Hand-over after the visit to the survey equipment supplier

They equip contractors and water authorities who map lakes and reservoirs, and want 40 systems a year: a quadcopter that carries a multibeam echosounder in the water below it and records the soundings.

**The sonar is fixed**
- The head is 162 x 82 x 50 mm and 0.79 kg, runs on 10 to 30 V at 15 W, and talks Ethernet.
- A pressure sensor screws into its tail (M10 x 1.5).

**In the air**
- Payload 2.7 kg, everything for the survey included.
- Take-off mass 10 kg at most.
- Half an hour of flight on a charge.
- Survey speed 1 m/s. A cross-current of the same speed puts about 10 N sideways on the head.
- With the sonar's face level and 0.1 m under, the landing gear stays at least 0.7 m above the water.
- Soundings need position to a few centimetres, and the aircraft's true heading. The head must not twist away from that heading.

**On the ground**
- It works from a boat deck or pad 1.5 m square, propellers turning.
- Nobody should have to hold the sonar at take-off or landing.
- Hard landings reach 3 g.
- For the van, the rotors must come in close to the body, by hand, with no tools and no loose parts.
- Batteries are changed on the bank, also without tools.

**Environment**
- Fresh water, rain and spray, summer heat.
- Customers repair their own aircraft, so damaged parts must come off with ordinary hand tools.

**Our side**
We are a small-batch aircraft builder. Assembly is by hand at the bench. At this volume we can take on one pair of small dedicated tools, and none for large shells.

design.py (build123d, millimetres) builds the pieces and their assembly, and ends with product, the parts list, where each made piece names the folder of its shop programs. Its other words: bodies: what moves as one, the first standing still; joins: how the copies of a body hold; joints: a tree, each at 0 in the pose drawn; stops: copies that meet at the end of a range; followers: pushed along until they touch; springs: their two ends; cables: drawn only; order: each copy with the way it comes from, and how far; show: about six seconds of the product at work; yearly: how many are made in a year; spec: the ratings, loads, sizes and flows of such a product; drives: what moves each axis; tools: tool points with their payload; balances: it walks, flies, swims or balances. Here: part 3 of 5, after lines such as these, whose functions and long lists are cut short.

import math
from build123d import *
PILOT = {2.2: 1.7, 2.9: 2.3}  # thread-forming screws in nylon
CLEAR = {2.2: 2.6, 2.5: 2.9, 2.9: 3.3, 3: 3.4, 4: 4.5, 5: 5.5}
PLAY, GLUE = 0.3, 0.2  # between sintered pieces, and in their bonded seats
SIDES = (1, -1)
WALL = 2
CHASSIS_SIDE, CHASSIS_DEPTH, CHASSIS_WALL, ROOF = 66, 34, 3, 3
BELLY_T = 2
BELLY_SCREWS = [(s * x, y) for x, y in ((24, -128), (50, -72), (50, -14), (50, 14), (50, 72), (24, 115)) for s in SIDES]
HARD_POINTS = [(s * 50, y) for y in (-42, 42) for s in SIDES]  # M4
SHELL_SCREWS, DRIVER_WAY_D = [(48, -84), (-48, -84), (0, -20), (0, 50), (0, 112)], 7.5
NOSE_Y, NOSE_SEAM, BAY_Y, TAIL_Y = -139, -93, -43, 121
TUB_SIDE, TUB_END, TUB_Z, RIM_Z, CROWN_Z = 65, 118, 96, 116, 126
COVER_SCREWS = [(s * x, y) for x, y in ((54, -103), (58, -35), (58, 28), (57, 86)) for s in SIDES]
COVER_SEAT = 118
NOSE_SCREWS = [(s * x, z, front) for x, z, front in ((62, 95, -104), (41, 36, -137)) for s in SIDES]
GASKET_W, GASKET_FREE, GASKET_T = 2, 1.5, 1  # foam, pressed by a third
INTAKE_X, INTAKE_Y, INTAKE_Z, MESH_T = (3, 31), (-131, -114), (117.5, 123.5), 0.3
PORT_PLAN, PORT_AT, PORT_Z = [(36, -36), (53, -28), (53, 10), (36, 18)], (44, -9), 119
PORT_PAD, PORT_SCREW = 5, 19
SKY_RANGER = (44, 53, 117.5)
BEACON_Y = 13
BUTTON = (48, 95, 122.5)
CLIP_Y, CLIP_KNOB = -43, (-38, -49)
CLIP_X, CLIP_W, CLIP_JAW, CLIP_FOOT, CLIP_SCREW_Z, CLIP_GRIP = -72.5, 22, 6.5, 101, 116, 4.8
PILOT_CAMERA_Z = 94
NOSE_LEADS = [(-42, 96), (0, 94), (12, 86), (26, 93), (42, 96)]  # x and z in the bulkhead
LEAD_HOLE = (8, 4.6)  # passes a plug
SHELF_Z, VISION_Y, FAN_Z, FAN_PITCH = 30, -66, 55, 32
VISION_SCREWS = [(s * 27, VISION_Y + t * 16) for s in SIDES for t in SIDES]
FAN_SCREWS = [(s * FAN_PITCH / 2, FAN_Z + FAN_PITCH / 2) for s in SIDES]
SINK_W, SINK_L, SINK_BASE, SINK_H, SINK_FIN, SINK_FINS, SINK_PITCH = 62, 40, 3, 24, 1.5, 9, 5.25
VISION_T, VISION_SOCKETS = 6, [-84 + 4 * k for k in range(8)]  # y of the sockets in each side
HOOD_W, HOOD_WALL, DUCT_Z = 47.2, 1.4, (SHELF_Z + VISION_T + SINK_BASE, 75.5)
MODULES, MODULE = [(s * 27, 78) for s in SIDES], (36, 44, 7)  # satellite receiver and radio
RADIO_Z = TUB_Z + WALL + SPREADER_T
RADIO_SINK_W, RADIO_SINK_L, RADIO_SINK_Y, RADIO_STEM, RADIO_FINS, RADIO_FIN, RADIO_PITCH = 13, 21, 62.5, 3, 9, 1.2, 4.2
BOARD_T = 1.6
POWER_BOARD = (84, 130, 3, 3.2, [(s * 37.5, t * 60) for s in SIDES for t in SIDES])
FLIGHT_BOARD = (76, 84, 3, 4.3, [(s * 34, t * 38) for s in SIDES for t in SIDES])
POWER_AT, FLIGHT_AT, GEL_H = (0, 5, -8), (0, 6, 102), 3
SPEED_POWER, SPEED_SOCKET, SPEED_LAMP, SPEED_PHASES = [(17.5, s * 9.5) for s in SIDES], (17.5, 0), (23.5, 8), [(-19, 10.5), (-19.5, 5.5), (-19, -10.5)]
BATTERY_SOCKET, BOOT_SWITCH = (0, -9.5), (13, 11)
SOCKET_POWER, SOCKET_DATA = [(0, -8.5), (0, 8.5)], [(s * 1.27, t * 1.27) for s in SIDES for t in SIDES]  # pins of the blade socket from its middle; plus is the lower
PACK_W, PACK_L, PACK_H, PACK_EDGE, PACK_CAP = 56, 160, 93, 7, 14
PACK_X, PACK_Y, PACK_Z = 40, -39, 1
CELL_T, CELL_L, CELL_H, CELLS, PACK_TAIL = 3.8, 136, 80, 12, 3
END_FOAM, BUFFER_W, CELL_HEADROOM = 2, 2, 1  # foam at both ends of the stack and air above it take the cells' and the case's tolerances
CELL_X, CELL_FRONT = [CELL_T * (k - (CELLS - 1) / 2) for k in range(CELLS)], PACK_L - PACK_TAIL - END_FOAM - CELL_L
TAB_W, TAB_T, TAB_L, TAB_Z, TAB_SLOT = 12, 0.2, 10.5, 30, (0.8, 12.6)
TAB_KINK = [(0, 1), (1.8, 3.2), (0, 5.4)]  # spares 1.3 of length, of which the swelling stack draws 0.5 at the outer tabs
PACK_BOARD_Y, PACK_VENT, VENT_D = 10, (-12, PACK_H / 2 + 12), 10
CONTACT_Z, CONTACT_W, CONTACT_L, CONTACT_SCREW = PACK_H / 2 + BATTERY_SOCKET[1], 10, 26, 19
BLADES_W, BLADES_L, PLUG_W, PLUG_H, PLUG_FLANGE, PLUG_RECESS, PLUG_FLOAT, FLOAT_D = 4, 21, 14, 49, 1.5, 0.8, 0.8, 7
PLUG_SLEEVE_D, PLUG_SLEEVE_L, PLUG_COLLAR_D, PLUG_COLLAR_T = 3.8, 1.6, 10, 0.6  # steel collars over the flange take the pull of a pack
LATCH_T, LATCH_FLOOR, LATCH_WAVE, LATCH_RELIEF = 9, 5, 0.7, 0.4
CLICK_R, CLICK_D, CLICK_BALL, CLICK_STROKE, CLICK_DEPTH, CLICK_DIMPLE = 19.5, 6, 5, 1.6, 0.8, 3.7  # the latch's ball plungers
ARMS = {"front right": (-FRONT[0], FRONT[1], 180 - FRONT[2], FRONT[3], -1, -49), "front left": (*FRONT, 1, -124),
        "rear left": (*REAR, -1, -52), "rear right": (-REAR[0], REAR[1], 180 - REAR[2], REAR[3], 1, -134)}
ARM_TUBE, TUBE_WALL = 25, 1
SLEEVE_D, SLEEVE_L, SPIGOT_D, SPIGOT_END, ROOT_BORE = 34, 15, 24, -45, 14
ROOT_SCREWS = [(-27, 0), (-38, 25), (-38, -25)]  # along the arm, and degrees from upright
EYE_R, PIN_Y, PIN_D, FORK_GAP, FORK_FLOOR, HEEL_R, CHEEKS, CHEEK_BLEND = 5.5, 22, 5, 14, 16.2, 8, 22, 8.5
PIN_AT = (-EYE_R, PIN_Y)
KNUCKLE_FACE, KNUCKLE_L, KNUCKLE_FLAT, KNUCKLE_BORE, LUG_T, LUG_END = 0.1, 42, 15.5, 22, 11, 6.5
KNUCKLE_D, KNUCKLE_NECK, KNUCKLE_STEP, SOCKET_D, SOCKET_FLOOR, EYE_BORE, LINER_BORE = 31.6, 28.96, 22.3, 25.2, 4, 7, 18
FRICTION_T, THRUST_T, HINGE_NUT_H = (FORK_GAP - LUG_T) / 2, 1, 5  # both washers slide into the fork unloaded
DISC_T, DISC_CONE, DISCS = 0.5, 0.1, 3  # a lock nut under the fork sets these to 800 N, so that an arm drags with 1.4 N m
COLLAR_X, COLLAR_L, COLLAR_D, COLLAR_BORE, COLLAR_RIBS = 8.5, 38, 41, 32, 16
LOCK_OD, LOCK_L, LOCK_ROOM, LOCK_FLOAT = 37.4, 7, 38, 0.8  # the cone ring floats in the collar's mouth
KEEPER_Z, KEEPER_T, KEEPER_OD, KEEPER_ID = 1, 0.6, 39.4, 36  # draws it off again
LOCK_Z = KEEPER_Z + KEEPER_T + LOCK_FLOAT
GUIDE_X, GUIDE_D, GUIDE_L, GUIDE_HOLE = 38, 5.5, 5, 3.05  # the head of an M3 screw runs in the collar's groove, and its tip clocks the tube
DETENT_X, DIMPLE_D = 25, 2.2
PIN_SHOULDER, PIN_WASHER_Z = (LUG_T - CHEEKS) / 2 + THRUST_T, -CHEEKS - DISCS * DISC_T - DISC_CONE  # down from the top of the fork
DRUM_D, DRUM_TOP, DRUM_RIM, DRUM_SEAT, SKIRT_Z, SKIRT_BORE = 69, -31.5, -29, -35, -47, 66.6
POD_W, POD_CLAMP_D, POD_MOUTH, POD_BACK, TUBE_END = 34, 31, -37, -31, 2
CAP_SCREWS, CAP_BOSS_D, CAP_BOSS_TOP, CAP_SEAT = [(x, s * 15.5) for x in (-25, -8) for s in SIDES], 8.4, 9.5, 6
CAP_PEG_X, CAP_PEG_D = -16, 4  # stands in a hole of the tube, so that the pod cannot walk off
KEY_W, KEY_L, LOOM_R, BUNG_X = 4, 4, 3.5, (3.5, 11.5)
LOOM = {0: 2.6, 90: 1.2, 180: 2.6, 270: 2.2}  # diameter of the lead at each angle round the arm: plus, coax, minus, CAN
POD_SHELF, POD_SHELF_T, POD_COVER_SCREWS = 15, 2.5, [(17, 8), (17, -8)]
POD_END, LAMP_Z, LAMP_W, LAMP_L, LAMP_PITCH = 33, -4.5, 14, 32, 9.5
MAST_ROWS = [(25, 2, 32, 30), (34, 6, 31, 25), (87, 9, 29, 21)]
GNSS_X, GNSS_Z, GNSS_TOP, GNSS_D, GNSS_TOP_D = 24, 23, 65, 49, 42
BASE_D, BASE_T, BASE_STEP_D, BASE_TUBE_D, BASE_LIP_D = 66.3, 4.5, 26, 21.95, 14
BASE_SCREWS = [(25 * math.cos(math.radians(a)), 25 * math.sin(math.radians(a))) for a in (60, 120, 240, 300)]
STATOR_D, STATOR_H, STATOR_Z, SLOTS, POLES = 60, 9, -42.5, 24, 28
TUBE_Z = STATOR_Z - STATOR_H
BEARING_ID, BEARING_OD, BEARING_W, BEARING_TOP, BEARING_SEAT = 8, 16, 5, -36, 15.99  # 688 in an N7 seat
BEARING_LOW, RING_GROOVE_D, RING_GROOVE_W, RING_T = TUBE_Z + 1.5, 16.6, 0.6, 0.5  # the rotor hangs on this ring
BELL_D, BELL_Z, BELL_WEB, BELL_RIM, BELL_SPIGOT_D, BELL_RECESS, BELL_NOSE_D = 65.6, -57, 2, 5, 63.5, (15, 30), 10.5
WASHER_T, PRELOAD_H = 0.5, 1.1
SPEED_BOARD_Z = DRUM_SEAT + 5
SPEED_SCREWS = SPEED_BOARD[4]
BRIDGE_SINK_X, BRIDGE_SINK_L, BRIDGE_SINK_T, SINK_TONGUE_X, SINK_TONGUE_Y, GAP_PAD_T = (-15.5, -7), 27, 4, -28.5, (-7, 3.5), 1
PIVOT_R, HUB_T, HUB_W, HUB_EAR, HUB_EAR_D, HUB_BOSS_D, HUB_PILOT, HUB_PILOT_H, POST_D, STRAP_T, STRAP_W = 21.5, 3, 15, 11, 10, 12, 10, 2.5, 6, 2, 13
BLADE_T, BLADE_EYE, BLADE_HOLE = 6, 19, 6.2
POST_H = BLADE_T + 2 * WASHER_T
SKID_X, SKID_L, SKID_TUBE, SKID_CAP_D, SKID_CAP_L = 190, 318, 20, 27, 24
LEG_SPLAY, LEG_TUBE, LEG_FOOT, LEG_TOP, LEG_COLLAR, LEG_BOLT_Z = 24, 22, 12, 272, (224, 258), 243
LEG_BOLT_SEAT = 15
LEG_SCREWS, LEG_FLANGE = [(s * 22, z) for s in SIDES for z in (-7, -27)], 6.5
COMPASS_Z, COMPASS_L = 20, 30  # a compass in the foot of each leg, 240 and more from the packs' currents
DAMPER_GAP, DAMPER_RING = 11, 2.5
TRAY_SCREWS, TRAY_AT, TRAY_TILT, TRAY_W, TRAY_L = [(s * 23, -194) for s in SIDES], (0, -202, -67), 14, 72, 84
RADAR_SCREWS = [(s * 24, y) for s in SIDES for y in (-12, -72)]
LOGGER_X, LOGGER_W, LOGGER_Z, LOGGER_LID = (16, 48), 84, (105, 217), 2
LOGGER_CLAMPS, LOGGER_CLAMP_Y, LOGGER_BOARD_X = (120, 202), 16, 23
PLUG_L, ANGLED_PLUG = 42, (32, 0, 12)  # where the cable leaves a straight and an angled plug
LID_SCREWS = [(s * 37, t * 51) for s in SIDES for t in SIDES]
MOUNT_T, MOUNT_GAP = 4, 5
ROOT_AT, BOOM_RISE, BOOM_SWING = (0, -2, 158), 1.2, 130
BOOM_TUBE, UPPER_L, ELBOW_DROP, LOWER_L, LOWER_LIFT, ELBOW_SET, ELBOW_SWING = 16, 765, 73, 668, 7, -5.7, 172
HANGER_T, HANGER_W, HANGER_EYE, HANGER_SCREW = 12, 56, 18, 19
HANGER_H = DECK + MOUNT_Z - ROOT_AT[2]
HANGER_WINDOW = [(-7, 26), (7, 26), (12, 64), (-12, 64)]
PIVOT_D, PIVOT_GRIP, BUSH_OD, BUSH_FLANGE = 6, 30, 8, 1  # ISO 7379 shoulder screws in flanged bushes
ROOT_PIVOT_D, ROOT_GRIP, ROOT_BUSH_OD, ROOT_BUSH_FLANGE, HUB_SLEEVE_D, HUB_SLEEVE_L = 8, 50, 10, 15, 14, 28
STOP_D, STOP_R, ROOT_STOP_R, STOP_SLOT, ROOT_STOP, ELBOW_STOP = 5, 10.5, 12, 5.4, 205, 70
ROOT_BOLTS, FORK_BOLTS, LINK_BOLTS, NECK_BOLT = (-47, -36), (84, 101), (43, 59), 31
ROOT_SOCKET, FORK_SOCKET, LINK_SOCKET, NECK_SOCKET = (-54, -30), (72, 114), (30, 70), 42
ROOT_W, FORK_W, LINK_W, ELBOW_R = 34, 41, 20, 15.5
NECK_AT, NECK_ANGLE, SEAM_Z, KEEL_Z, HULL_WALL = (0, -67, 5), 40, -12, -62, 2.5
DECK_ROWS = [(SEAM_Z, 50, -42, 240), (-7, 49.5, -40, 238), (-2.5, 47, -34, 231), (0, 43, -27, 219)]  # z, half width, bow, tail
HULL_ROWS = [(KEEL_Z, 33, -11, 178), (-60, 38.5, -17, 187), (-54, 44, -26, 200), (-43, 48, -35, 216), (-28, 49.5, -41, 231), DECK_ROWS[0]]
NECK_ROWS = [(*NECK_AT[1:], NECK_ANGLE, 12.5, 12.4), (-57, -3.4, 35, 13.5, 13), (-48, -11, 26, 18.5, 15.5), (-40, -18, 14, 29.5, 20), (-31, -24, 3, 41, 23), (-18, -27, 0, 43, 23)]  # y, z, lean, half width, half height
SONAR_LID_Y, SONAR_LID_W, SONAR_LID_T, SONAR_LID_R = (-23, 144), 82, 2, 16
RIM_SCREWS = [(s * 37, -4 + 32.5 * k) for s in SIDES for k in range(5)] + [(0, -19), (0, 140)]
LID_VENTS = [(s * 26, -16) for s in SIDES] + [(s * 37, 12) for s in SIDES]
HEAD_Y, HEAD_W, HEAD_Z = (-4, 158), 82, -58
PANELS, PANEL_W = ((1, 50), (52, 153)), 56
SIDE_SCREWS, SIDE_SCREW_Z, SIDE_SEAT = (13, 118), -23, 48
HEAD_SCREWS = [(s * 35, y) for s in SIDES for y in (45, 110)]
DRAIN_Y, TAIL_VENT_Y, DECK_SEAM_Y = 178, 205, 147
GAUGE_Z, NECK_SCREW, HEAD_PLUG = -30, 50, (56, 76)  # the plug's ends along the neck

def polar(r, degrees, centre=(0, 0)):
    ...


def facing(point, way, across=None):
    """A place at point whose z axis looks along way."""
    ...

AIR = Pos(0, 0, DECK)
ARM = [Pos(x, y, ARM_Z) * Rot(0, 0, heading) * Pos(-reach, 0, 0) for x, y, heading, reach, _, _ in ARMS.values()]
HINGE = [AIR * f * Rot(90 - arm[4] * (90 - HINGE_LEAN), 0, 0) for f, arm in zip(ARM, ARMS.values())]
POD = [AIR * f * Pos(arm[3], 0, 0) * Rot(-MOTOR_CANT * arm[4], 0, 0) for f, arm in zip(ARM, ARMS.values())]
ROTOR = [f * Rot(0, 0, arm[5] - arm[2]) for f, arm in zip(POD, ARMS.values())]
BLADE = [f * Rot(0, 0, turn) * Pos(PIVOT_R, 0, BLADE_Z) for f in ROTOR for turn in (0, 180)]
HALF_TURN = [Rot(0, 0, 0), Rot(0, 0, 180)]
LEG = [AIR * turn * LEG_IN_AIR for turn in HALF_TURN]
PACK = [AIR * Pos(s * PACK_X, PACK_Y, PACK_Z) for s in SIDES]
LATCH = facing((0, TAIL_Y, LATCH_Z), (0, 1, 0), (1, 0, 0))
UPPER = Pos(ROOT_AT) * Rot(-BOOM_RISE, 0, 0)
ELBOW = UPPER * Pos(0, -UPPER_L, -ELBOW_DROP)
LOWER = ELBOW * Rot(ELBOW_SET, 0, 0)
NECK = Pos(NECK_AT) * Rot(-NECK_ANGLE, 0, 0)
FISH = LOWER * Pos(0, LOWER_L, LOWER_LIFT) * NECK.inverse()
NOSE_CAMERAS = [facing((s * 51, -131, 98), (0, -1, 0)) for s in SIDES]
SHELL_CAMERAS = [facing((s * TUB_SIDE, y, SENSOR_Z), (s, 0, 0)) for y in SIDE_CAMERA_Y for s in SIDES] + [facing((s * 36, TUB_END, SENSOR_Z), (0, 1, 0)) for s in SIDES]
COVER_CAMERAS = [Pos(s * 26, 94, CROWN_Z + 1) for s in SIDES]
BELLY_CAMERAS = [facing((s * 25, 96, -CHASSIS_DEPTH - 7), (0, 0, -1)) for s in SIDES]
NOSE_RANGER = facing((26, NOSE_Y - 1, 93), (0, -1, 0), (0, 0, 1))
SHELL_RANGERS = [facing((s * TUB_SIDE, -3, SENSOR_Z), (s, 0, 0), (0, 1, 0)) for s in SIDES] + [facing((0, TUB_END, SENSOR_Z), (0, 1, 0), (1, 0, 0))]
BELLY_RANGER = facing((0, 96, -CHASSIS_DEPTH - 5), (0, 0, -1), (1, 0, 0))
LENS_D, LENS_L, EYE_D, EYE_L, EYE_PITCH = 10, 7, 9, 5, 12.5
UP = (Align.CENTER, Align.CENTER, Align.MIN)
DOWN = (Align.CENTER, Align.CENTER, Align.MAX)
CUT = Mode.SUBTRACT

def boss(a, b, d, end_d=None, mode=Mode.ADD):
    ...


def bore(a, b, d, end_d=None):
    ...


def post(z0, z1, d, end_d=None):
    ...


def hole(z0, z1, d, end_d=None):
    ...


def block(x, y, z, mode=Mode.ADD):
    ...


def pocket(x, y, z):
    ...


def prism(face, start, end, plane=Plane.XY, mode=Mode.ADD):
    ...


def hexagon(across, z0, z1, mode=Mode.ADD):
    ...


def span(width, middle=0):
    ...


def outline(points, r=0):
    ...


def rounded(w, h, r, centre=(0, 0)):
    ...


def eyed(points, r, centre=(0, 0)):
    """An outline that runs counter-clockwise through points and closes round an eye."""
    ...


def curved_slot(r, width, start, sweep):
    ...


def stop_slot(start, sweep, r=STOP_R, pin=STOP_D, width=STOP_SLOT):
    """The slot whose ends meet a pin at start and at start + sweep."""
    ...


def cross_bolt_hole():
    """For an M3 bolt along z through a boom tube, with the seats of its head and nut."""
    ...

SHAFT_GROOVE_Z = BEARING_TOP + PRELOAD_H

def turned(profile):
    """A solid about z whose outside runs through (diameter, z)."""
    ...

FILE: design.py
def make_logger_clamp():
    with BuildPart() as clamp:
        with BuildSketch():
            Circle(LEG_TUBE / 2 + 2)
            Rectangle(11, 2 * LOGGER_CLAMP_Y + 9)
            Circle(LEG_TUBE / 2, mode=CUT)
            with Locations((-0.5, 0)):
                Rectangle(40, 60, align=(Align.MIN, Align.CENTER), mode=CUT)
        extrude(amount=6, both=True)
        for s in SIDES:
            bore((-6, s * LOGGER_CLAMP_Y, 0), (0, s * LOGGER_CLAMP_Y, 0), CLEAR[2.9])
    return clamp.part


def make_logger_lid():
    with BuildPart() as lid:
        with BuildSketch():
            RectangleRounded(LOGGER_W, LOGGER_Z[1] - LOGGER_Z[0], 4)
            with Locations(*LID_SCREWS):
                Circle(CLEAR[2.2] / 2, mode=CUT)
        extrude(amount=LOGGER_LID)
    return lid.part


# Boom
def make_mount_plate():
    with BuildPart() as plate:
        with BuildSketch():
            RectangleRounded(2 * HARD_POINTS[0][0] + 16, 16 - 2 * HARD_POINTS[0][1], 8)
            for s in SIDES:
                add(outline([(s * 13, -20), (s * 47, -32), (s * 47, 32), (s * 13, 20)], 4), mode=CUT)
                add(outline([(-30, s * 42), (30, s * 42), (0, s * 29)], 2), mode=CUT)
            with Locations(*HARD_POINTS):
                Circle(CLEAR[4] / 2, mode=CUT)
            with Locations(*[(0, ROOT_AT[1] + s * HANGER_SCREW) for s in SIDES]):
                Circle(CLEAR[5] / 2, mode=CUT)
        extrude(amount=MOUNT_T)
    return plate.part


def hanger_outline():
    return eyed([(HANGER_W / 2, HANGER_H - 18), (HANGER_W / 2, HANGER_H), (-HANGER_W / 2, HANGER_H), (-HANGER_W / 2, HANGER_H - 18)], HANGER_EYE)


def hanger_slot():
    return stop_slot(ROOT_STOP - BOOM_RISE, BOOM_SWING, ROOT_STOP_R)


def make_boom_hanger():
    """Flat in x and y, with the pivot along z."""
    with BuildPart() as hanger:
        with BuildSketch():
            add(hanger_outline())
            add([outline(HANGER_WINDOW, 4.5), hanger_slot()], mode=CUT)
            Circle(HUB_SLEEVE_D / 2, mode=CUT)
        extrude(amount=HANGER_T / 2, both=True)
        for s in SIDES:
            bore((s * HANGER_SCREW, HANGER_H - 14, 0), (s * HANGER_SCREW, HANGER_H, 0), 5)
    return hanger.part


def sleeve_profile():
    d, end = HUB_SLEEVE_D + 0.03, HUB_SLEEVE_L / 2  # pressed into the hanger
    return [(d, -end), (d, end - 0.4), (d - 0.8, end)]


def make_pivot_sleeve():
    """Sets the root's bushes wide apart."""
    with BuildPart() as sleeve:
        add(turned(sleeve_profile()))
        hole(*span(HUB_SLEEVE_L), ROOT_BUSH_OD)
    return sleeve.part


def pivot_holes(width, d, grip, stop):
    """Through a fork along x: the shoulder screw with its seats, and the stop pin."""
    with Locations(facing((0, 0, 0), (1, 0, 0), (0, 1, 0))):
        hole(*span(width), d + 0.1)
        for s in SIDES:
            hole(s * grip / 2, s * width / 2, d + 6)
        with Locations(stop):
            hole(*span(width), STOP_D + GLUE)


def make_root_fork():
    gap, (mouth, floor) = HANGER_T + 2 * BUSH_FLANGE + 2 * PLAY, ROOT_SOCKET
    hubs, throat = ROOT_GRIP + 6, ROOT_BUSH_FLANGE / 2 + 0.7
    with BuildPart() as fork:
        prism(eyed([(-27, 22), (mouth, 14), (mouth, -14), (-22, -22)], 19), *span(ROOT_W), Plane.YZ)
        chamfer(fork.faces().filter_by(Axis.X).edges(), 1.5)
        boss((-hubs / 2, 0, 0), (hubs / 2, 0, 0), 22)
        prism(outline([(-27, 30), (-22.5, 5), (-22.5, -30), (30, -30), (30, 30)]), *span(gap), Plane.YZ, CUT)
        prism(eyed([(30, -throat), (30, throat)], throat), *span(HUB_SLEEVE_L + 2 * BUSH_FLANGE + 2 * PLAY), Plane.YZ, CUT)  # the hanger's sleeve slides in here
        bore((0, mouth, 0), (0, floor, 0), BOOM_TUBE + 0.2)
        bore((1, floor - 1, 3.5), (-ROOT_W / 2 - 4, -15.5, 6), 8.5)  # cable way
        pivot_holes(hubs, ROOT_PIVOT_D, ROOT_GRIP, polar(ROOT_STOP_R, ROOT_STOP))
        with Locations(*[facing((0, y, 0), (-1, 0, 0)) for y in ROOT_BOLTS]):
            cross_bolt_hole()
    return fork.part

def make_elbow_fork():
    gap, (floor, mouth), top = LINK_W + 2 * BUSH_FLANGE + 2 * PLAY, FORK_SOCKET, ELBOW_DROP
    with BuildPart() as fork:
        with BuildSketch(Plane.YZ) as cheek:
            add(eyed([(99, top - 19), (mouth, top - 11), (mouth, top + 5), (33, top + 5)], ELBOW_R))
            fillet(cheek.vertices().filter_by_position(Axis.X, 30, 36), 42)
        extrude(amount=FORK_W / 2, both=True)
        chamfer(fork.faces().filter_by(Axis.X).edges(), 1.8)
        prism(outline([(-20, -20), (mouth + 1, -20), (mouth + 1, top - 11), (60, top - 11), (60, top + 9), (-20, top + 9)]), *span(gap), Plane.YZ, CUT)
        prism(outline([(-13, top), (13, top), (13, top + 5), (8, top + 11.5), (-8, top + 11.5), (-13, top + 5)]), -mouth, -60, Plane.XZ)
        prism(outline([(15, 33), (24, 55), (43, 69), (59, 70), (35, 19), (18, 17)], 5), *span(FORK_W), Plane.YZ, CUT)
        prism(outline([(62, 59), (92, 60), (44, 23)], 2), *span(FORK_W), Plane.YZ, CUT)
        for s in SIDES:
            prism(outline([(10, 32), (21, 58), (42, 73), (70, 72), (101, 63), (32, 12), (16, 14)], 5), s * (FORK_W / 2 - 2), s * FORK_W / 2, Plane.YZ, CUT)
            prism(outline([(s * 12, mouth), (s * 24, mouth - 22), (s * 24, mouth)]), 0, top + 12, mode=CUT)
        bore((0, floor, top), (0, mouth, top), BOOM_TUBE + 0.2)
        bore((0, 59, top), (0, floor, top), BOOM_TUBE - 2)
        pivot_holes(FORK_W, PIVOT_D, PIVOT_GRIP, polar(STOP_R, ELBOW_STOP))
        with Locations(*[(0, y, top) for y in FORK_BOLTS]):
            cross_bolt_hole()
    return fork.part


def make_elbow_link():
    (floor, mouth), z = LINK_SOCKET, LOWER_LIFT
    with BuildPart() as link:
        prism(eyed([(48, z - 11), (48, z + 11)], ELBOW_R), *span(LINK_W), Plane.YZ)
        boss((0, floor - 4, z), (0, mouth, z), 24)
        for s in SIDES:
            pocket((s * (LINK_W / 2 + 0.8), s * 13), (0, 58), (-20, 30))
        prism(stop_slot(ELBOW_STOP - ELBOW_SET, ELBOW_SWING), *span(LINK_W + 2), Plane.YZ, CUT)
        bore((-LINK_W / 2, 0, 0), (LINK_W / 2, 0, 0), BUSH_OD)
        bore((0, floor, z), (0, mouth, z), BOOM_TUBE + 0.2)
        prism(curved_slot(14, 9, 85, 205), *span(6), Plane.YZ, CUT)  # the cable lies round the hub
        bore((0, 0, -14), (3, floor + 2, z - 1), 7.5)
        with Locations(*[(0, y, z) for y in LINK_BOLTS]):
            cross_bolt_hole()
    return link.part


# Sonar fairing
def waterline(z, w, bow, tail):
    fore, aft, run = 2, 136, tail - 136
    edges = [Edge.make_bezier((w, fore, z), (w, bow + 4, z), (0.8 * w, bow, z), (0, bow, z)), Edge.make_line((w, aft, z), (w, fore, z)),
             Edge.make_bezier((2, tail - 1.5, z), (0.37 * w, tail - 0.22 * run, z), (w, aft + 0.4 * run, z), (w, aft, z))]
    return Wire([*edges, *[e.mirror(Plane.YZ) for e in edges], Edge.make_three_point_arc((-2, tail - 1.5, z), (0, tail - 0.5, z), (2, tail - 1.5, z))])


def streamline(rows):
    return Solid.make_loft([waterline(*row) for row in rows])


def neck():
    return Solid.make_loft([Pos(0, y, z) * Rot(90 - lean, 0, 0) * Wire([Edge.make_ellipse(w, h)]) for y, z, lean, w, h in NECK_ROWS])


def make_fairing_deck():
    lid_l, lid_y = SONAR_LID_Y[1] - SONAR_LID_Y[0], sum(SONAR_LID_Y) / 2
    with BuildPart() as deck:
        add(neck())
        pocket(span(120), (-100, 100), (SEAM_Z, -90))
        add(streamline(DECK_ROWS))
        prism(rounded(SONAR_LID_W + PLAY, lid_l + PLAY, SONAR_LID_R, (0, lid_y)), -SONAR_LID_T, 5, mode=CUT)
        prism(rounded(SONAR_LID_W - 22, lid_l - 18, 8, (0, lid_y)), SEAM_Z, 0, mode=CUT)
        prism(outline([(-40, 150), (40, 150), (30, 180), (0, 222), (-30, 180)], 4), SEAM_Z, -HULL_WALL - 0.5, mode=CUT)
        with Locations(NECK):
            boss((0, 10, 0), (0, NECK_SOCKET + 2, 0), 22)
            block(span(10), (NECK_SOCKET - 2, NECK_SCREW + 4), (-13, -5.5))
            bore((0, 0, 0), (0, NECK_SOCKET, 0), BOOM_TUBE + 0.2)
            bore((0, 0, 0), (0, NECK_SOCKET + 2, 0), BOOM_TUBE - 2)
            bore((0, NECK_SCREW, -13), (0, NECK_SCREW, -5.5), PILOT[2.9])
        with Locations(NECK * Pos(0, NECK_BOLT, 0)):
            cross_bolt_hole()
        with Locations(*RIM_SCREWS):
            hole(-9, 0, PILOT[2.2])
        with Locations(*LID_VENTS, (0, TAIL_VENT_Y)):
            hole(SEAM_Z, 0, 3.5)
        prism(outline([(-52, -8), (-46.2, -2.8), (-42.4, -0.6), (42.4, -0.6), (46.2, -2.8), (52, -8), (52, 1), (-52, 1)]), *span(0.8, -DECK_SEAM_Y), Plane.XZ, CUT)
        with Locations(*HEAD_SCREWS):
            hole(SEAM_Z, 0, CLEAR[3])
            hole(SEAM_Z + 4, 0, 6.2)
    return deck.part


def make_fairing_hull():
    inside = [(KEEL_Z + HULL_WALL, 33, -10, 177), (-57.5, 37.5, -16, 185), (-52.5, 42, -24, 197), (-42.5, 45.5, -32, 212), (-28, 47, -38, 226), (SEAM_Z + 1, 47.5, -39.5, 235)]
    with BuildPart() as hull:
        add(neck())
        pocket(span(120), (-100, 100), (SEAM_Z, 40))
        add(streamline(HULL_ROWS))
        add(streamline(inside), mode=CUT)
        bore((0, DRAIN_Y, KEEL_Z), (0, DRAIN_Y, -50), 4)  # floods and drains the fairing
        prism(rounded(PANEL_W + 1, PANELS[1][1] - PANELS[0][0] + 1, 3, (0, (PANELS[0][0] + PANELS[1][1]) / 2)), KEEL_Z - 1, HEAD_Z, mode=CUT)
        with Locations(*[facing((0, y, SIDE_SCREW_Z), (s, 0, 0)) for y in SIDE_SCREWS for s in SIDES]):
            post(HEAD_W / 2 + 0.1, SIDE_SEAT, 13)
            hole(HEAD_W / 2, 52, CLEAR[4])
            hole(SIDE_SEAT, 52, 9.5)
        with Locations(NECK):
            boss((0, NECK_SCREW, -16.5), (0, NECK_SCREW, -13), 10)
            bore((0, 0, 0), (0, NECK_SOCKET + 2.3, 0), 22.5)
            pocket(span(22.5), (0, NECK_SOCKET + 2.3), (0, 30))
            pocket(span(10.5), (NECK_SOCKET - 4, NECK_SCREW + 8), (-13, 0))
            bore((0, NECK_BOLT, -25), (0, NECK_BOLT, 0), 9.5)
            bore((0, NECK_SCREW, -25), (0, NECK_SCREW, 0), CLEAR[2.9])
            bore((0, NECK_SCREW, -25), (0, NECK_SCREW, -15.5), 6.2)
    return hull.part


def make_fairing_lid():
    with BuildPart() as lid:
        with BuildSketch():
            with Locations((0, sum(SONAR_LID_Y) / 2)):
                RectangleRounded(SONAR_LID_W, SONAR_LID_Y[1] - SONAR_LID_Y[0], SONAR_LID_R)
            with Locations(*RIM_SCREWS):
                Circle(CLEAR[2.2] / 2, mode=CUT)
            with Locations(*LID_VENTS):
                Circle(1.75, mode=CUT)
        extrude(amount=SONAR_LID_T)
    return lid.part


# Standard parts and bought units
def make_screw(kind, d, length):
    """kind: cap (ISO 4762), button (ISO 7380), flat (ISO 10642) or tapping (pan head)."""
    shank = [(0.76 * d, -length), (d, 0.12 * d - length), (d, 0)]
    profile = {"cap": shank + [(1.5 * d + 1 - 0.25 * (d < 3), 0), (1.5 * d + 1 - 0.25 * (d < 3), d)],
               "button": shank + [(1.9 * d, 0), (1.9 * d, 0.1 * d), (1.6 * d, 0.33 * d), (0.95 * d, 0.55 * d)],
               "flat": shank[:2] + [(d, -0.62 * d), (2.24 * d, 0)],
               "tapping": [(0.2 * d, -length), (d, 0.8 * d - length), (d, 0), (1.9 * d, 0), (1.9 * d, 0.48 * d), (1.25 * d, 0.83 * d)]}[kind]
    with BuildPart() as screw:
        add(turned(profile))
        hexagon(0.65 * d, profile[-1][1] - 0.35 * d, profile[-1][1], CUT)
    return screw.part


def make_lock_nut(d, across, h, whole):
    with BuildPart() as nut:
        hexagon(across, 0, h)
        post(h, whole, 0.94 * across, 0.8 * across)
        hole(0, whole, d)
    return nut.part


def make_ring(inner, outer, h):
    with BuildPart() as ring:
        Cylinder(outer / 2, h, align=UP)
        Hole(inner / 2)
    return ring.part


def make_wave_washer(inner, outer, t, h, waves=3):
    """Squeezed to the working height h."""
    steps = [30 * k / waves for k in range(12 * waves)]
    rims = [Edge.make_spline([(*polar(d / 2, a), (h - t) / 2 * (1 - math.cos(math.radians(waves * a)))) for a in steps], periodic=True) for d in (inner, outer)]
    with BuildPart() as washer:
        extrude(Face.make_surface_from_curves(*rims), amount=t, dir=(0, 0, 1))
    return washer.part


def make_insert(d, length):
    with BuildPart() as insert:
        Cylinder((d + 1) / 2, length, align=DOWN)
        Hole(d / 2)
    return insert.part


def make_dowel(d, length):
    with BuildPart() as dowel:
        Cylinder(d / 2, length, align=UP)
        chamfer(dowel.edges().filter_by(GeomType.CIRCLE), 0.3)
    return dowel.part


def make_snap_ring(inner, outer, t, gap):
    with BuildPart() as ring:
        add(make_ring(inner, outer, t))
        pocket((0, outer), span(gap), (0, t))
    return ring.part


def make_e_clip(groove, outer, t):
    with BuildPart() as clip:
        with BuildSketch():
            Circle(outer / 2)
            Circle(groove / 2, mode=CUT)
            Rectangle(outer, 0.86 * groove, align=(Align.MIN, Align.CENTER), mode=CUT)
        extrude(amount=t)
    return clip.part


def make_flanged_bush(d, outer, flange, seated):
    with BuildPart() as bush:
        add(turned([(outer - 1, -seated), (outer, 0.5 - seated), (outer, 0), (flange, 0), (flange, BUSH_FLANGE)]))
        Hole((d + 0.05) / 2)
    return bush.part


def make_shoulder_screw(d, grip, thread_d, thread_l, head_d, head_h):
    with BuildPart() as screw:
        add(turned([(thread_d - 0.8, -thread_l), (thread_d, 0.5 - thread_l), (thread_d, 0), (d, 0), (d, grip), (head_d, grip), (head_d, grip + head_h)]))
        hexagon(d / 2, grip + 2, grip + head_h, CUT)
    return screw.part


def make_sleeve(bore_d, *profile):
    with BuildPart() as sleeve:
        add(turned(profile))
        hole(profile[0][1], profile[-1][1], bore_d)
    return sleeve.part


def make_disc_spring():
    """Free, its cone is 0.25 high."""
    with BuildPart() as spring:
        with BuildSketch(Plane.XZ):
            Polygon((2.6, DISC_CONE), (5, 0), (5, DISC_T), (2.6, DISC_T + DISC_CONE), align=None)
        revolve(axis=Axis.Z)
    return spring.part


def make_knuckle_liner():
    with BuildPart() as liner:
        add(make_ring(LINER_BORE, KNUCKLE_BORE + 0.04, SOCKET_FLOOR - KNUCKLE_FACE))
        fillet(liner.edges().filter_by(GeomType.CIRCLE).sort_by(SortBy.RADIUS)[:2], 1.5)
    return liner.part


def make_gasket(outer, inner):
    with BuildPart() as gasket:
        prism(outer.cut(inner), 0, GASKET_FREE)
    return gasket.part


def make_lead_grommet():
    w, h = LEAD_HOLE
    with BuildPart() as grommet:
        prism(rounded(w + 0.3, h + 0.3, 1.6), -WALL, 0)
        prism(rounded(w + 2.4, h + 2.4, 2.5), 0, 1)
        hole(-WALL, 1, 1.4)
    return grommet.part


def make_tube(d, length, holes=()):
    """Carbon tube along z, cut to length and cross-drilled at (z, direction)."""
    with BuildPart() as tube:
        add(make_ring(d - 2 * TUBE_WALL, d, length))
        for z, across in holes:
            with Locations(facing((0, 0, z), across)):
                hole(-d, d, 3.2)
    return tube.part


def make_arm_tube(length):
    """Notched and drilled in one jig: the guide screw clocks it in the knuckle, and the notches clock the pod.."""
    with BuildPart() as tube:
        add(make_tube(ARM_TUBE, length))
        pocket(span(ARM_TUBE), span(KEY_W), (length - KEY_L, length))
        for z, side, d in ((GUIDE_X - SOCKET_FLOOR, -1, GUIDE_HOLE), (length - TUBE_END + CAP_PEG_X, 1, CAP_PEG_D)):
            bore((0, 0, z), (0, side * ARM_TUBE, z), d)
    return tube.part


def make_leg_tube():
    """Its notches stand on the tee's keys, which sets the skid square to the bolt.."""
    with BuildPart() as tube:
        add(make_tube(LEG_TUBE, LEG_TOP - LEG_FOOT, [(LEG_BOLT_Z - LEG_FOOT, X)]))
        pocket(span(KEY_W), span(LEG_TUBE), (0, KEY_L))
    return tube.part


def make_loom_bung():
    with BuildPart() as bung:
        d, h = ARM_TUBE - 2 * TUBE_WALL + 1, BUNG_X[1] - BUNG_X[0]
        add(turned([(d - 3, 0), (d - 1.4, 2), (d, 3.5), (d, h)]))
        add(Pos(0, 0, 2) * make_ring(13, d - 4, h), mode=CUT)  # leaves a 2 mm lip, which the pod's throat squeezes by a quarter
        for turn, lead in LOOM.items():
            with Locations(polar(LOOM_R, turn)):
                hole(0, h, lead)
    return bung.part


def make_plunger_body(d, ball_d):
    with BuildPart() as body:
        Cylinder(d / 2, 7, align=DOWN)
        hole(-5.5, 0, ball_d + 0.1)
    return body.part


def make_plunger_ball(d, proud):
    with BuildPart() as ball:
        with Locations((0, 0, proud - d / 2)):
            Sphere(d / 2)
    return ball.part


def make_stator():
    with BuildPart() as stator:
        post(TUBE_Z, STATOR_Z, 35)
        with PolarLocations(0, SLOTS):
            block((17, STATOR_D / 2 - 1), span(2), (TUBE_Z, STATOR_Z))
            block((19.5, STATOR_D / 2 - 1.8), span(4.6), (TUBE_Z - 2.2, STATOR_Z + 2.2))
            block((STATOR_D / 2 - 1.4, STATOR_D / 2 - 0.15), span(6), (TUBE_Z, STATOR_Z))
        hole(TUBE_Z, STATOR_Z, 22)
    return stator.part


def make_magnet_ring():
    with BuildPart() as ring:
        post(BELL_Z + BELL_WEB, STATOR_Z + 1.5, BELL_D)
        hole(BELL_Z + BELL_WEB, STATOR_Z + 1.5, BELL_D - 2)
        with PolarLocations(0, POLES):
            block((STATOR_D / 2 + 0.3, BELL_D / 2 - 0.5), span(5.4), (TUBE_Z, STATOR_Z + 0.5))
    return ring.part


def make_box(w, l, h, r=1):
    with BuildPart() as box:
        extrude(rounded(w, l, r), amount=h)
    return box.part


def make_turned(*profile):
    with BuildPart() as part:
        add(turned(profile))
    return part.part


def make_camera(d, length, back):
    with BuildPart() as camera:
        add(turned([(d + 2, -length - back), (d + 2, -length), (d, -length), (d, 0)]))
        hole(-0.8, 0, 0.5 * d, 0.8 * d)
    return camera.part


def make_ranger():
    with BuildPart() as ranger:
        prism(rounded(EYE_PITCH + 11, 11, 3), -EYE_L - 4, -EYE_L)
        with GridLocations(EYE_PITCH, 0, 2, 1):
            post(-EYE_L, 0, EYE_D)
    return ranger.part


def make_lamp():
    with BuildPart() as lamp:
        prism(rounded(LAMP_W, LAMP_L, 2), -5, 0)
        with GridLocations(0, LAMP_PITCH, 1, 3):
            post(0, 0.8, 8, 5)
    return lamp.part


def make_port(plug):
    """What sits in a top port: the payload's plug, or the rubber cover."""
    with BuildPart() as part:
        prism(Face(outline([(x - PORT_AT[0], y - PORT_AT[1]) for x, y in PORT_PLAN], 3).outer_wire().offset_2d(-0.2)), 0, 7 if plug else 4.5)
        prism(rounded(6, 12, 2) if plug else rounded(6.8, 12.8, 2.4).cut(rounded(2.8, 8.8, 0.4)), -3, 0)
        if plug:
            prism(rounded(20, 50, 4, (1, -3)), 7, 15)
            boss((0, 12, 15), (0, 12, 21), 8, 6)
            with GridLocations(0, 2 * PORT_SCREW, 1, 2):
                hole(0, 4, CLEAR[2.5])
                hole(4, 15, 5)
    return part.part


def make_port_socket():
    with BuildPart() as socket:
        prism(rounded(9, 15, 2), -PORT_PAD, 0)
        prism(rounded(6.1, 12.1, 2), -3.2, 0, mode=CUT)
    return socket.part


def make_vision_computer():
    with BuildPart() as module:
        extrude(rounded(SINK_W + 2, SINK_L, 0.5), amount=VISION_T)
        with Locations(*[(x, y - VISION_Y) for x, y in VISION_SCREWS]):
            hole(0, VISION_T, CLEAR[2.9])
        with Locations(*[(s * (SINK_W / 2 + 1), y - VISION_Y, VISION_T / 2) for s in SIDES for y in VISION_SOCKETS]):
            pocket(span(4), span(2.6), span(4))
    return module.part


def make_fan_frame():
    with BuildPart() as frame:
        extrude(rounded(40, 40, 3.4), amount=10)
        hole(0, 10, 37.4)
        post(0, 2, 21)
        with PolarLocations(14.5, 3, -90):
            block(span(10), span(3.8), (0, 2))
        with GridLocations(FAN_PITCH, FAN_PITCH, 2, 2):
            hole(0, 10, 3.5)
    return frame.part


def make_fan_rotor():
    with BuildPart() as rotor:
        post(2.1, 9.5, 21)
        with PolarLocations(0, 7):
            prism(outline([(-3.5, 3), (-2.5, 3), (3.5, 9), (2.5, 9)]), 9, 17.6, Plane.YZ)
    return rotor.part


def make_battery_plug():
    """z = 0 lies on the bay's wall; the blades point along z, and x is upright. It floats on two rubber rings, under the collars of their sleeves."""
    with BuildPart() as plug:
        block(span(BLADES_L), span(BLADES_W), (0, 11))
        chamfer(plug.edges().group_by(Axis.Z)[-1], 1.2)
        block(span(CONTACT_L), span(CONTACT_W), (-7, PACK_Y - BAY_Y))
        prism(rounded(PLUG_H, PLUG_W, 2), -PLUG_RECESS, PLUG_FLANGE - PLUG_RECESS)
        with GridLocations(2 * CONTACT_SCREW, 0, 2, 1):
            hole(-PLUG_RECESS, PLUG_FLANGE, FLOAT_D)
    return plug.part


def make_battery_socket():
    with BuildPart() as socket:
        Box(CONTACT_L, CONTACT_W, PACK_BOARD_Y, align=UP)
        pocket(span(BLADES_L + 0.2), span(BLADES_W + 0.2), (0, 7.5))
        chamfer(socket.faces().sort_by(Axis.Z)[0].inner_wires().edges(), 1)
        for d, pins in ((2.8, SOCKET_POWER), (0.8, SOCKET_DATA)):
            with Locations(*[(y, x) for x, y in pins]):
                post(PACK_BOARD_Y, PACK_BOARD_Y + BOARD_T + 1, d)
    return socket.part


def make_cell():
    """The tabs point along -y; the aluminium one is nickel-clad, so that it takes solder. Their kinks nest, whichever way up the cell lies."""
    path = [(0, 0), *TAB_KINK, (0, TAB_L)]
    with BuildPart() as cell:
        block(span(CELL_T), (0, CELL_L), span(CELL_H))
        for s in SIDES:
            prism(outline([(s * x + t * TAB_T / 2, -y) for t in SIDES for x, y in path[::t]]), *span(TAB_W, s * TAB_Z))
    return cell.part


def make_boot_switch():
    with BuildPart() as switch:
        Box(6, 6, 3.5, align=UP)
        post(3.5, 9.5, 3.5)
    return switch.part


def make_skid_cap():
    with BuildPart() as cap:
        add(turned([(23, 0), (25, 1), (25, 9), (SKID_CAP_D, 10), (SKID_CAP_D, 14), (25.5, 15), (25.5, 16), (SKID_CAP_D, 17), (SKID_CAP_D, SKID_CAP_L - 1.5), (24, SKID_CAP_L)]))
        hole(0, SKID_CAP_L - 4, 0.97 * SKID_TUBE)
    return cap.part


def make_damper():
    a, b = DAMPER_GAP / 2, DAMPER_GAP / 2 + DAMPER_RING
    half = [(14, 1.5), (12.5, 4), (10, a), (7, a), (7, b), (9, b), (6, b + 2)]
    with BuildPart() as damper:
        add(turned([(d, -z) for d, z in half[::-1]] + half + [(2.5, b + 3), (2.5, b + 12)]))
    return damper.part


def make_radar():
    with BuildPart() as radar:
        prism(rounded(61, TRAY_L - 4, 3, (0, -TRAY_L / 2 - 2)), -18, -3)
        with Locations(*RADAR_SCREWS):
            hole(-10, -3, 3)
    return radar.part


def make_panel_socket():
    with BuildPart() as socket:
        add(turned([(10, -8), (10, 0), (13, 0), (13, 2), (10, 2), (10, 6)]))
        hole(0, 6, 8)
    return socket.part


def make_straight_plug():
    with BuildPart() as plug:
        add(turned([(8, 0.5), (8, 6), (12, 6), (12, 15), (10.5, 16), (10.5, 30), (7, PLUG_L)]))
    return plug.part


def make_angled_plug():
    with BuildPart() as plug:
        add(turned([(8, 0.5), (8, 6), (11, 6), (11, 15.5), (9, 17)]))
        boss((0, 0, ANGLED_PLUG[2]), ANGLED_PLUG, 8.5, 6.5)
    return plug.part


def make_arm_grommet():
    with BuildPart() as grommet:
        add(turned([(17, -1.5), (17, 0), (ROOT_BORE + 0.4, 0), (ROOT_BORE + 0.4, 3), (ROOT_BORE - 0.4, 4), (ROOT_BORE - 0.4, 2 - SPIGOT_END)]))
        hole(-1.5, 2 - SPIGOT_END, 11.5)
        hole(-1.5, 0, 15, 11.5)
    return grommet.part


def make_thin_nut(d, across, h):
    with BuildPart() as nut:
        hexagon(across, 0, h)
        hole(0, h, d)
    return nut.part


def make_sonar_head():
    with BuildPart() as head:
        prism(rounded(HEAD_W, HEAD_Y[1] - HEAD_Y[0], 13, (0, sum(HEAD_Y) / 2)), HEAD_Z, SEAM_Z)
        chamfer(head.edges().group_by(Axis.Z)[0], 3)
        for s in SIDES:
            prism(outline([(s * 29, HEAD_Z), (s * 42, HEAD_Z), (s * 42, HEAD_Z + 15)]), -200, 20, Plane.XZ, CUT)
        for start, end in PANELS:
            prism(rounded(PANEL_W, end - start, 3, (0, (start + end) / 2)), KEEL_Z, HEAD_Z)
        with Locations(NECK):  # wet-mate socket, in line with the tube
            boss((0, HEAD_PLUG[1], 0), (0, HEAD_PLUG[1] + 13, 0), 10)
            bore((0, HEAD_PLUG[1], 0), (0, HEAD_PLUG[1] + 6, 0), 8)
        bore((0, HEAD_Y[1] - 16, GAUGE_Z), (0, HEAD_Y[1], GAUGE_Z), 10)  # M10 x 1.5 port of the pressure sensor
        with Locations(*HEAD_SCREWS):
            hole(SEAM_Z - 8, SEAM_Z, 3)
        for s in SIDES:
            for y in SIDE_SCREWS:
                bore((s * (HEAD_W / 2 - 8), y, SIDE_SCREW_Z), (s * HEAD_W / 2, y, SIDE_SCREW_Z), 4)
    return head.part


def make_pressure_sensor():
    with BuildPart() as sensor:
        hexagon(16, 0, 8)
        post(-15, 0, 10)
        hole(6, 8, 4)
    return sensor.part


# Where every copy stands
X, Y, Z = Vector(1, 0, 0), Vector(0, 1, 0), Vector(0, 0, 1)
HOME = Location()
ARM_AT = [AIR * f for f in ARM]
PIN = [f * Pos(*PIN_AT, 0) * Rot(90 - 90 * arm[4], 0, 0) * Pos(0, 0, CHEEKS / 2) for f, arm in zip(HINGE, ARMS.values())]
TUBE_AT = [f * Pos(-arm[3], 0, 0) for f, arm in zip(POD, ARMS.values())]
COLLAR = [f * facing((COLLAR_X, 0, 0), X, Z) for f in TUBE_AT]
LOGGER = LEG[1]
PORT = AIR * Pos(-PORT_AT[0], PORT_AT[1], PORT_Z) * Rot(0, 0, 180)
HANGER = facing(ROOT_AT, X, Y)
PLUG_SEATS = [AIR * facing((s * PACK_X, BAY_Y - PLUG_RECESS, PACK_Z + CONTACT_Z + t * CONTACT_SCREW), Y) for s in SIDES for t in SIDES]
BELLY_Z = -CHASSIS_DEPTH - BELLY_T
STRAP_Z = BELL_Z - HUB_T - POST_H - STRAP_T
BOLT_FRAMES = ([UPPER * facing((0, y, 0), -X) for y in ROOT_BOLTS] + [ELBOW * Pos(0, y, ELBOW_DROP) for y in FORK_BOLTS]
               + [LOWER * Pos(0, y, LOWER_LIFT) for y in LINK_BOLTS] + [FISH * NECK * Pos(0, NECK_BOLT, 0)])
UPPER_TUBE_L, LOWER_TUBE_L = UPPER_L + ROOT_SOCKET[1] - FORK_SOCKET[0], LOWER_L + NECK_SOCKET - LINK_SOCKET[0]


def on(frames, *places):
    return [f * p for f in (frames if isinstance(frames, list) else [frames]) for p in places]


def from_above(points, z, shift=0):
    return [Pos(x, y + shift, z) for x, y in points]


def from_below(points, z, shift=0):
    return [facing((x, y + shift, z), -Z) for x, y in points]


PLACES = {
    **dict.fromkeys(("Chassis", "Body shell", "Nose cover", "Top cover", "Cable clip", "Cable jaw", "Nose frame", "Gimbal plate", "Altimeter bracket", "Altimeter tray", "Air hood"), [AIR]),
    "Belly plate": on(AIR, Pos(0, 0, BELLY_Z)),
    "Belly screw": on(AIR, *from_below(BELLY_SCREWS, BELLY_Z)),
    "Belly insert": on(AIR, *from_below(HARD_POINTS, -CHASSIS_DEPTH)),
    "Shell screw": on(AIR, *from_below(SHELL_SCREWS, -ROOF)),
    "Nose screw": on(AIR, *[facing((x, NOSE_SEAM - 3.5, z), -Y) for x, z, _ in NOSE_SCREWS]),
    "Cover screw": on(AIR, *from_above(COVER_SCREWS, COVER_SEAT)),
    "Power board": on(AIR, Pos(POWER_AT) * Rot(0, 180, 0)),
    "Power board screw": on(AIR, *from_below(POWER_BOARD[4], POWER_AT[2] - BOARD_T, POWER_AT[1])),
    "Flight board": on(AIR, Pos(FLIGHT_AT)),
    "Gel grommet": on(AIR, *from_above(FLIGHT_BOARD[4], FLIGHT_AT[2], FLIGHT_AT[1])),
    "Gel washer": on(AIR, *from_above(FLIGHT_BOARD[4], FLIGHT_AT[2] + BOARD_T + GEL_H, FLIGHT_AT[1])),
    "Flight board screw": on(AIR, *from_above(FLIGHT_BOARD[4], FLIGHT_AT[2] + BOARD_T + GEL_H + WASHER_T, FLIGHT_AT[1])),
    "Cover gasket": on(AIR, Pos(0, 0, RIM_Z)),
    "Intake mesh": on(AIR, *[facing((s * sum(INTAKE_X) / 2, INTAKE_Y[1], sum(INTAKE_Z) / 2 + 0.5), -Y, X) for s in SIDES]),
    "Lead grommet": on(AIR, *[facing((x, NOSE_SEAM, z), -Y, X) for x, z in NOSE_LEADS]),
    "Satellite receiver": on(AIR, Pos(*MODULES[0], TUB_Z + WALL)),
    "Radio spreader": on(AIR, Pos(0, 0, TUB_Z + WALL)),
    "Radio sink": on(AIR, facing((0, RADIO_SINK_Y, TUB_Z + WALL), -Z, X)),
    "Radio module": on(AIR, Pos(*MODULES[1], RADIO_Z)),
    "Vision computer": on(AIR, Pos(0, VISION_Y, SHELF_Z)),
    "Heat sink": on(AIR, Pos(0, VISION_Y, SHELF_Z + VISION_T)),
    "Sink screw": on(AIR, *from_above(VISION_SCREWS, DUCT_Z[0] + WALL)),
    **dict.fromkeys(("Fan frame", "Fan rotor"), on(AIR, facing((0, NOSE_SEAM, FAN_Z), -Y, X))),
    "Fan screw": on(AIR, *[facing((x, NOSE_SEAM - 10, z), -Y) for x, z in FAN_SCREWS]),
    "Stereo camera": on(AIR, *NOSE_CAMERAS, *SHELL_CAMERAS, *COVER_CAMERAS, *BELLY_CAMERAS),
    "Pilot camera": on(AIR, facing((0, NOSE_Y, PILOT_CAMERA_Z), -Y)),
    "Infrared ranger": on(AIR, NOSE_RANGER, *SHELL_RANGERS, BELLY_RANGER),
    "Upward ranger": on(AIR, *[Pos(s * SKY_RANGER[0], *SKY_RANGER[1:]) for s in SIDES]),
    "Beacon": on(AIR, Pos(0, BEACON_Y, CROWN_Z + 1)),
    "Button": on(AIR, *[Pos(s * BUTTON[0], *BUTTON[1:]) for s in SIDES]),
    "Port cover": on(AIR, Pos(*PORT_AT, PORT_Z)),
    **dict.fromkeys(("Port socket", "Port plug"), [PORT]),
    "Port insert": on(PORT, *[Pos(0, s * PORT_SCREW, 0) for s in SIDES]),
    "Port screw": on(PORT, *[Pos(0, s * PORT_SCREW, 4) for s in SIDES]),
    "Clip insert": on(AIR, Pos(*CLIP_KNOB, CROWN_Z)),
    "Thumb screw": on(AIR, Pos(*CLIP_KNOB, CROWN_Z + 3.5)),
    "Clip screw": on(AIR, facing((CLIP_X - CLIP_JAW + 2, CLIP_Y, CLIP_SCREW_Z), -X)),
    "Battery plug": on(AIR, *[facing((s * PACK_X, BAY_Y, PACK_Z + CONTACT_Z), Y, Z) for s in SIDES]),
    **dict.fromkeys(("Plug grommet", "Plug sleeve"), PLUG_SEATS),
    "Plug screw": on(PLUG_SEATS, Pos(0, 0, PLUG_SLEEVE_L + PLUG_COLLAR_T)),
    "Battery latch": on(AIR, LATCH),
    **dict.fromkeys(("Latch plunger", "Latch ball"), on(AIR * LATCH, *[facing((s * CLICK_R, 0, LATCH_RELIEF), -Z) for s in SIDES])),
    "Latch spring": on(AIR, LATCH * Pos(0, 0, LATCH_FLOOR)),
    "Latch washer": on(AIR, LATCH * Pos(0, 0, LATCH_FLOOR + LATCH_WAVE)),

    "Latch screw": on(AIR, LATCH * Pos(0, 0, LATCH_FLOOR + LATCH_WAVE + 1)),
    **dict.fromkeys(("Battery case", "Battery cap"), PACK),
    "Cell": on(PACK, *[Pos(x, CELL_FRONT, PACK_H / 2) * Rot(0, 180 * k, 0) for k, x in enumerate(CELL_X)]),
    "Cell pad": on(PACK, *[facing((s * CELLS * CELL_T / 2, CELL_FRONT + CELL_L / 2, PACK_H / 2), X * s, Y) for s in SIDES]),
    "Tail pad": on(PACK, facing((0, CELL_FRONT + CELL_L, PACK_H / 2), Y, X)),
    "Cell buffer": on(PACK, *[facing((0, CELL_FRONT - END_FOAM, (PACK_H + s * (CELL_H - BUFFER_W)) / 2), Y, X) for s in SIDES]),
    "Boot switch": on(PACK, facing((BOOT_SWITCH[0], PACK_BOARD_Y, PACK_H / 2 + BOOT_SWITCH[1]), -Y, X)),
    "Pack vent": on(PACK, facing((PACK_VENT[0], WALL, PACK_VENT[1]), Y)),
    "Battery board": on(PACK, facing((0, PACK_BOARD_Y + BOARD_T, PACK_H / 2), -Y, X)),
    "Battery socket": on(PACK, facing((0, 0, CONTACT_Z), Y, Z)),
    **dict.fromkeys(("Arm root", "Arm knuckle"), HINGE),
    "Root screw": on(ARM_AT, *[Pos(x, 0, 0) * Rot(turn, 0, 0) * Pos(0, 0, 15) for x, turn in ROOT_SCREWS]),
    "Arm grommet": on(ARM_AT, facing((0, 0, 0), -X)),
    "Eye bush": on(HINGE, Pos(*PIN_AT, -5)),
    "Knuckle liner": on(HINGE, facing((KNUCKLE_FACE, 0, 0), X)),
    "Cheek bush": on(PIN, Pos(0, 0, -CHEEKS)),
    "Friction washer": on(PIN, Pos(0, 0, -(CHEEKS + FORK_GAP) / 2)),
    "Hinge washer": on(PIN, *[facing((0, 0, z), -Z) for z in (PIN_SHOULDER, PIN_WASHER_Z)]),
    "Fold spring": on(PIN, *[facing((0, 0, -CHEEKS - k * DISC_T), -Z) for k in range(DISCS)]),
    "Hinge pin": PIN,
    "Hinge nut": on(PIN, facing((0, 0, PIN_WASHER_Z - THRUST_T), -Z)),
    "Lock collar": COLLAR,
    "Ring keeper": on(COLLAR, Pos(0, 0, KEEPER_Z)),
    "Lock ring": on(COLLAR, Pos(0, 0, LOCK_Z)),
    "Lock spring": on(COLLAR, Pos(0, 0, LOCK_Z + LOCK_L)),
    "Guide screw": on(TUBE_AT, facing((GUIDE_X, 0, -KNUCKLE_FLAT), -Z)),
    **dict.fromkeys(("Plunger body", "Plunger ball"), on(TUBE_AT, facing((DETENT_X, 0, COLLAR_BORE / 2), -Z))),
    "Front arm tube": on(TUBE_AT[:2], facing((SOCKET_FLOOR, 0, 0), X, Y)),
    "Rear arm tube": on(TUBE_AT[2:], facing((SOCKET_FLOOR, 0, 0), X, Y)),
    "Loom bung": on(POD, facing((BUNG_X[0], 0, 0), X, Y)),
    **dict.fromkeys(("Motor pod", "Pod cap", "Motor base", "Stator"), POD),
    "Cap screw": on(POD, *from_above(CAP_SCREWS, CAP_SEAT)),
    "Pod gasket": on(POD, facing((0, 0, DRUM_SEAT + GASKET_T), -Z, X)),
    "Phase seal": on(POD, *from_above(SPEED_PHASES, DRUM_SEAT - BASE_T)),
    "Front cover": POD[:2],
    "Rear cover": POD[2:],
    "Pod screw": on(POD, *from_below(POD_COVER_SCREWS, POD_SHELF - POD_SHELF_T)),
    "Lamp": on(POD, facing((POD_END - 0.8, 0, LAMP_Z), X, Y)),
    "Radio antenna": on(POD[:2], Pos(19, 0, MAST_ROWS[-1][0] - 52)),
    "Antenna tray": on(POD[2:], Pos(GNSS_X, 0, GNSS_Z)),
    **dict.fromkeys(("Satellite antenna", "Antenna cap"), on(POD[2:], Pos(GNSS_X, 0, GNSS_Z + 1.5))),
    "Base limiter": on(POD, *from_above(BASE_SCREWS, DRUM_TOP)),
    "Base screw": on(POD, *from_above(BASE_SCREWS, DRUM_TOP + WASHER_T)),
    "Speed board": on(POD, Pos(0, 0, SPEED_BOARD_Z)),
    "Board spacer": on(POD, Pos(*SPEED_SCREWS[0], DRUM_SEAT)),
    "Bridge sink": on(POD, Pos(0, 0, DRUM_SEAT)),
    "Sink spacer": on(POD, Pos(*SPEED_SCREWS[1], DRUM_SEAT + BRIDGE_SINK_T)),
    "Gap pad": on(POD, Pos(sum(BRIDGE_SINK_X) / 2, 0, DRUM_SEAT + BRIDGE_SINK_T)),
    "Speed board screw": on(POD, *from_above(SPEED_SCREWS, SPEED_BOARD_Z + BOARD_T)),
    **dict.fromkeys(("Bearing outer ring", "Bearing inner ring"), on(POD, Pos(0, 0, BEARING_TOP - BEARING_W), Pos(0, 0, BEARING_LOW))),
    "Bearing spacer": on(POD, Pos(0, 0, BEARING_LOW + BEARING_W)),
    "Retaining ring": on(POD, Pos(0, 0, BEARING_LOW - RING_T)),
    **dict.fromkeys(("Motor bell", "Magnet ring", "Motor shaft"), ROTOR),
    "Preload washer": on(ROTOR, Pos(0, 0, BEARING_TOP)),
    "Shaft clip": on(ROTOR, Pos(0, 0, SHAFT_GROOVE_Z)),
    "Propeller hub": on(ROTOR, Pos(0, 0, BELL_Z)),
    "Hub screw": on(ROTOR, *from_below([(0, s * HUB_EAR) for s in SIDES], BELL_Z - HUB_T)),
    "Blade strap": on(ROTOR, Pos(0, 0, STRAP_Z)),
    "Strap screw": on(ROTOR, *from_below([(s * PIVOT_R, 0) for s in SIDES], STRAP_Z)),
    "Blade washer": on(BLADE, Pos(0, 0, BLADE_T / 2)),
    "Blade spring": on(BLADE, Pos(0, 0, -BLADE_T / 2 - WASHER_T)),
    "Blade CCW": BLADE[0:2] + BLADE[4:6],
    "Blade CW": BLADE[2:4] + BLADE[6:8],
    "Leg socket": on(AIR, *HALF_TURN),
    "Leg insert": on(on(AIR, *HALF_TURN), *[facing((CHASSIS_SIDE, y, z), X) for y, z in LEG_SCREWS]),
    "Leg screw": on(on(AIR, *HALF_TURN), *[facing((CHASSIS_SIDE + LEG_FLANGE, y, z), X) for y, z in LEG_SCREWS]),
    **dict.fromkeys(("Leg collar", "Leg tee"), LEG),
    "Leg tube": on(LEG, Pos(0, 0, LEG_FOOT)),
    "Compass": on(LEG, Pos(0, 0, COMPASS_Z)),
    "Leg bolt": on(LEG, facing((LEG_BOLT_SEAT, 0, LEG_BOLT_Z), X)),
    "Leg nut": on(LEG, facing((-LEG_BOLT_SEAT, 0, LEG_BOLT_Z), -X)),
    "Skid tube": on(LEG, facing((0, 4 - SKID_L / 2, 0), Y)),
    "Skid cap": on(LEG, *[facing((0, s * (SKID_L / 2 - SKID_CAP_L), 0), Y * s) for s in SIDES]),
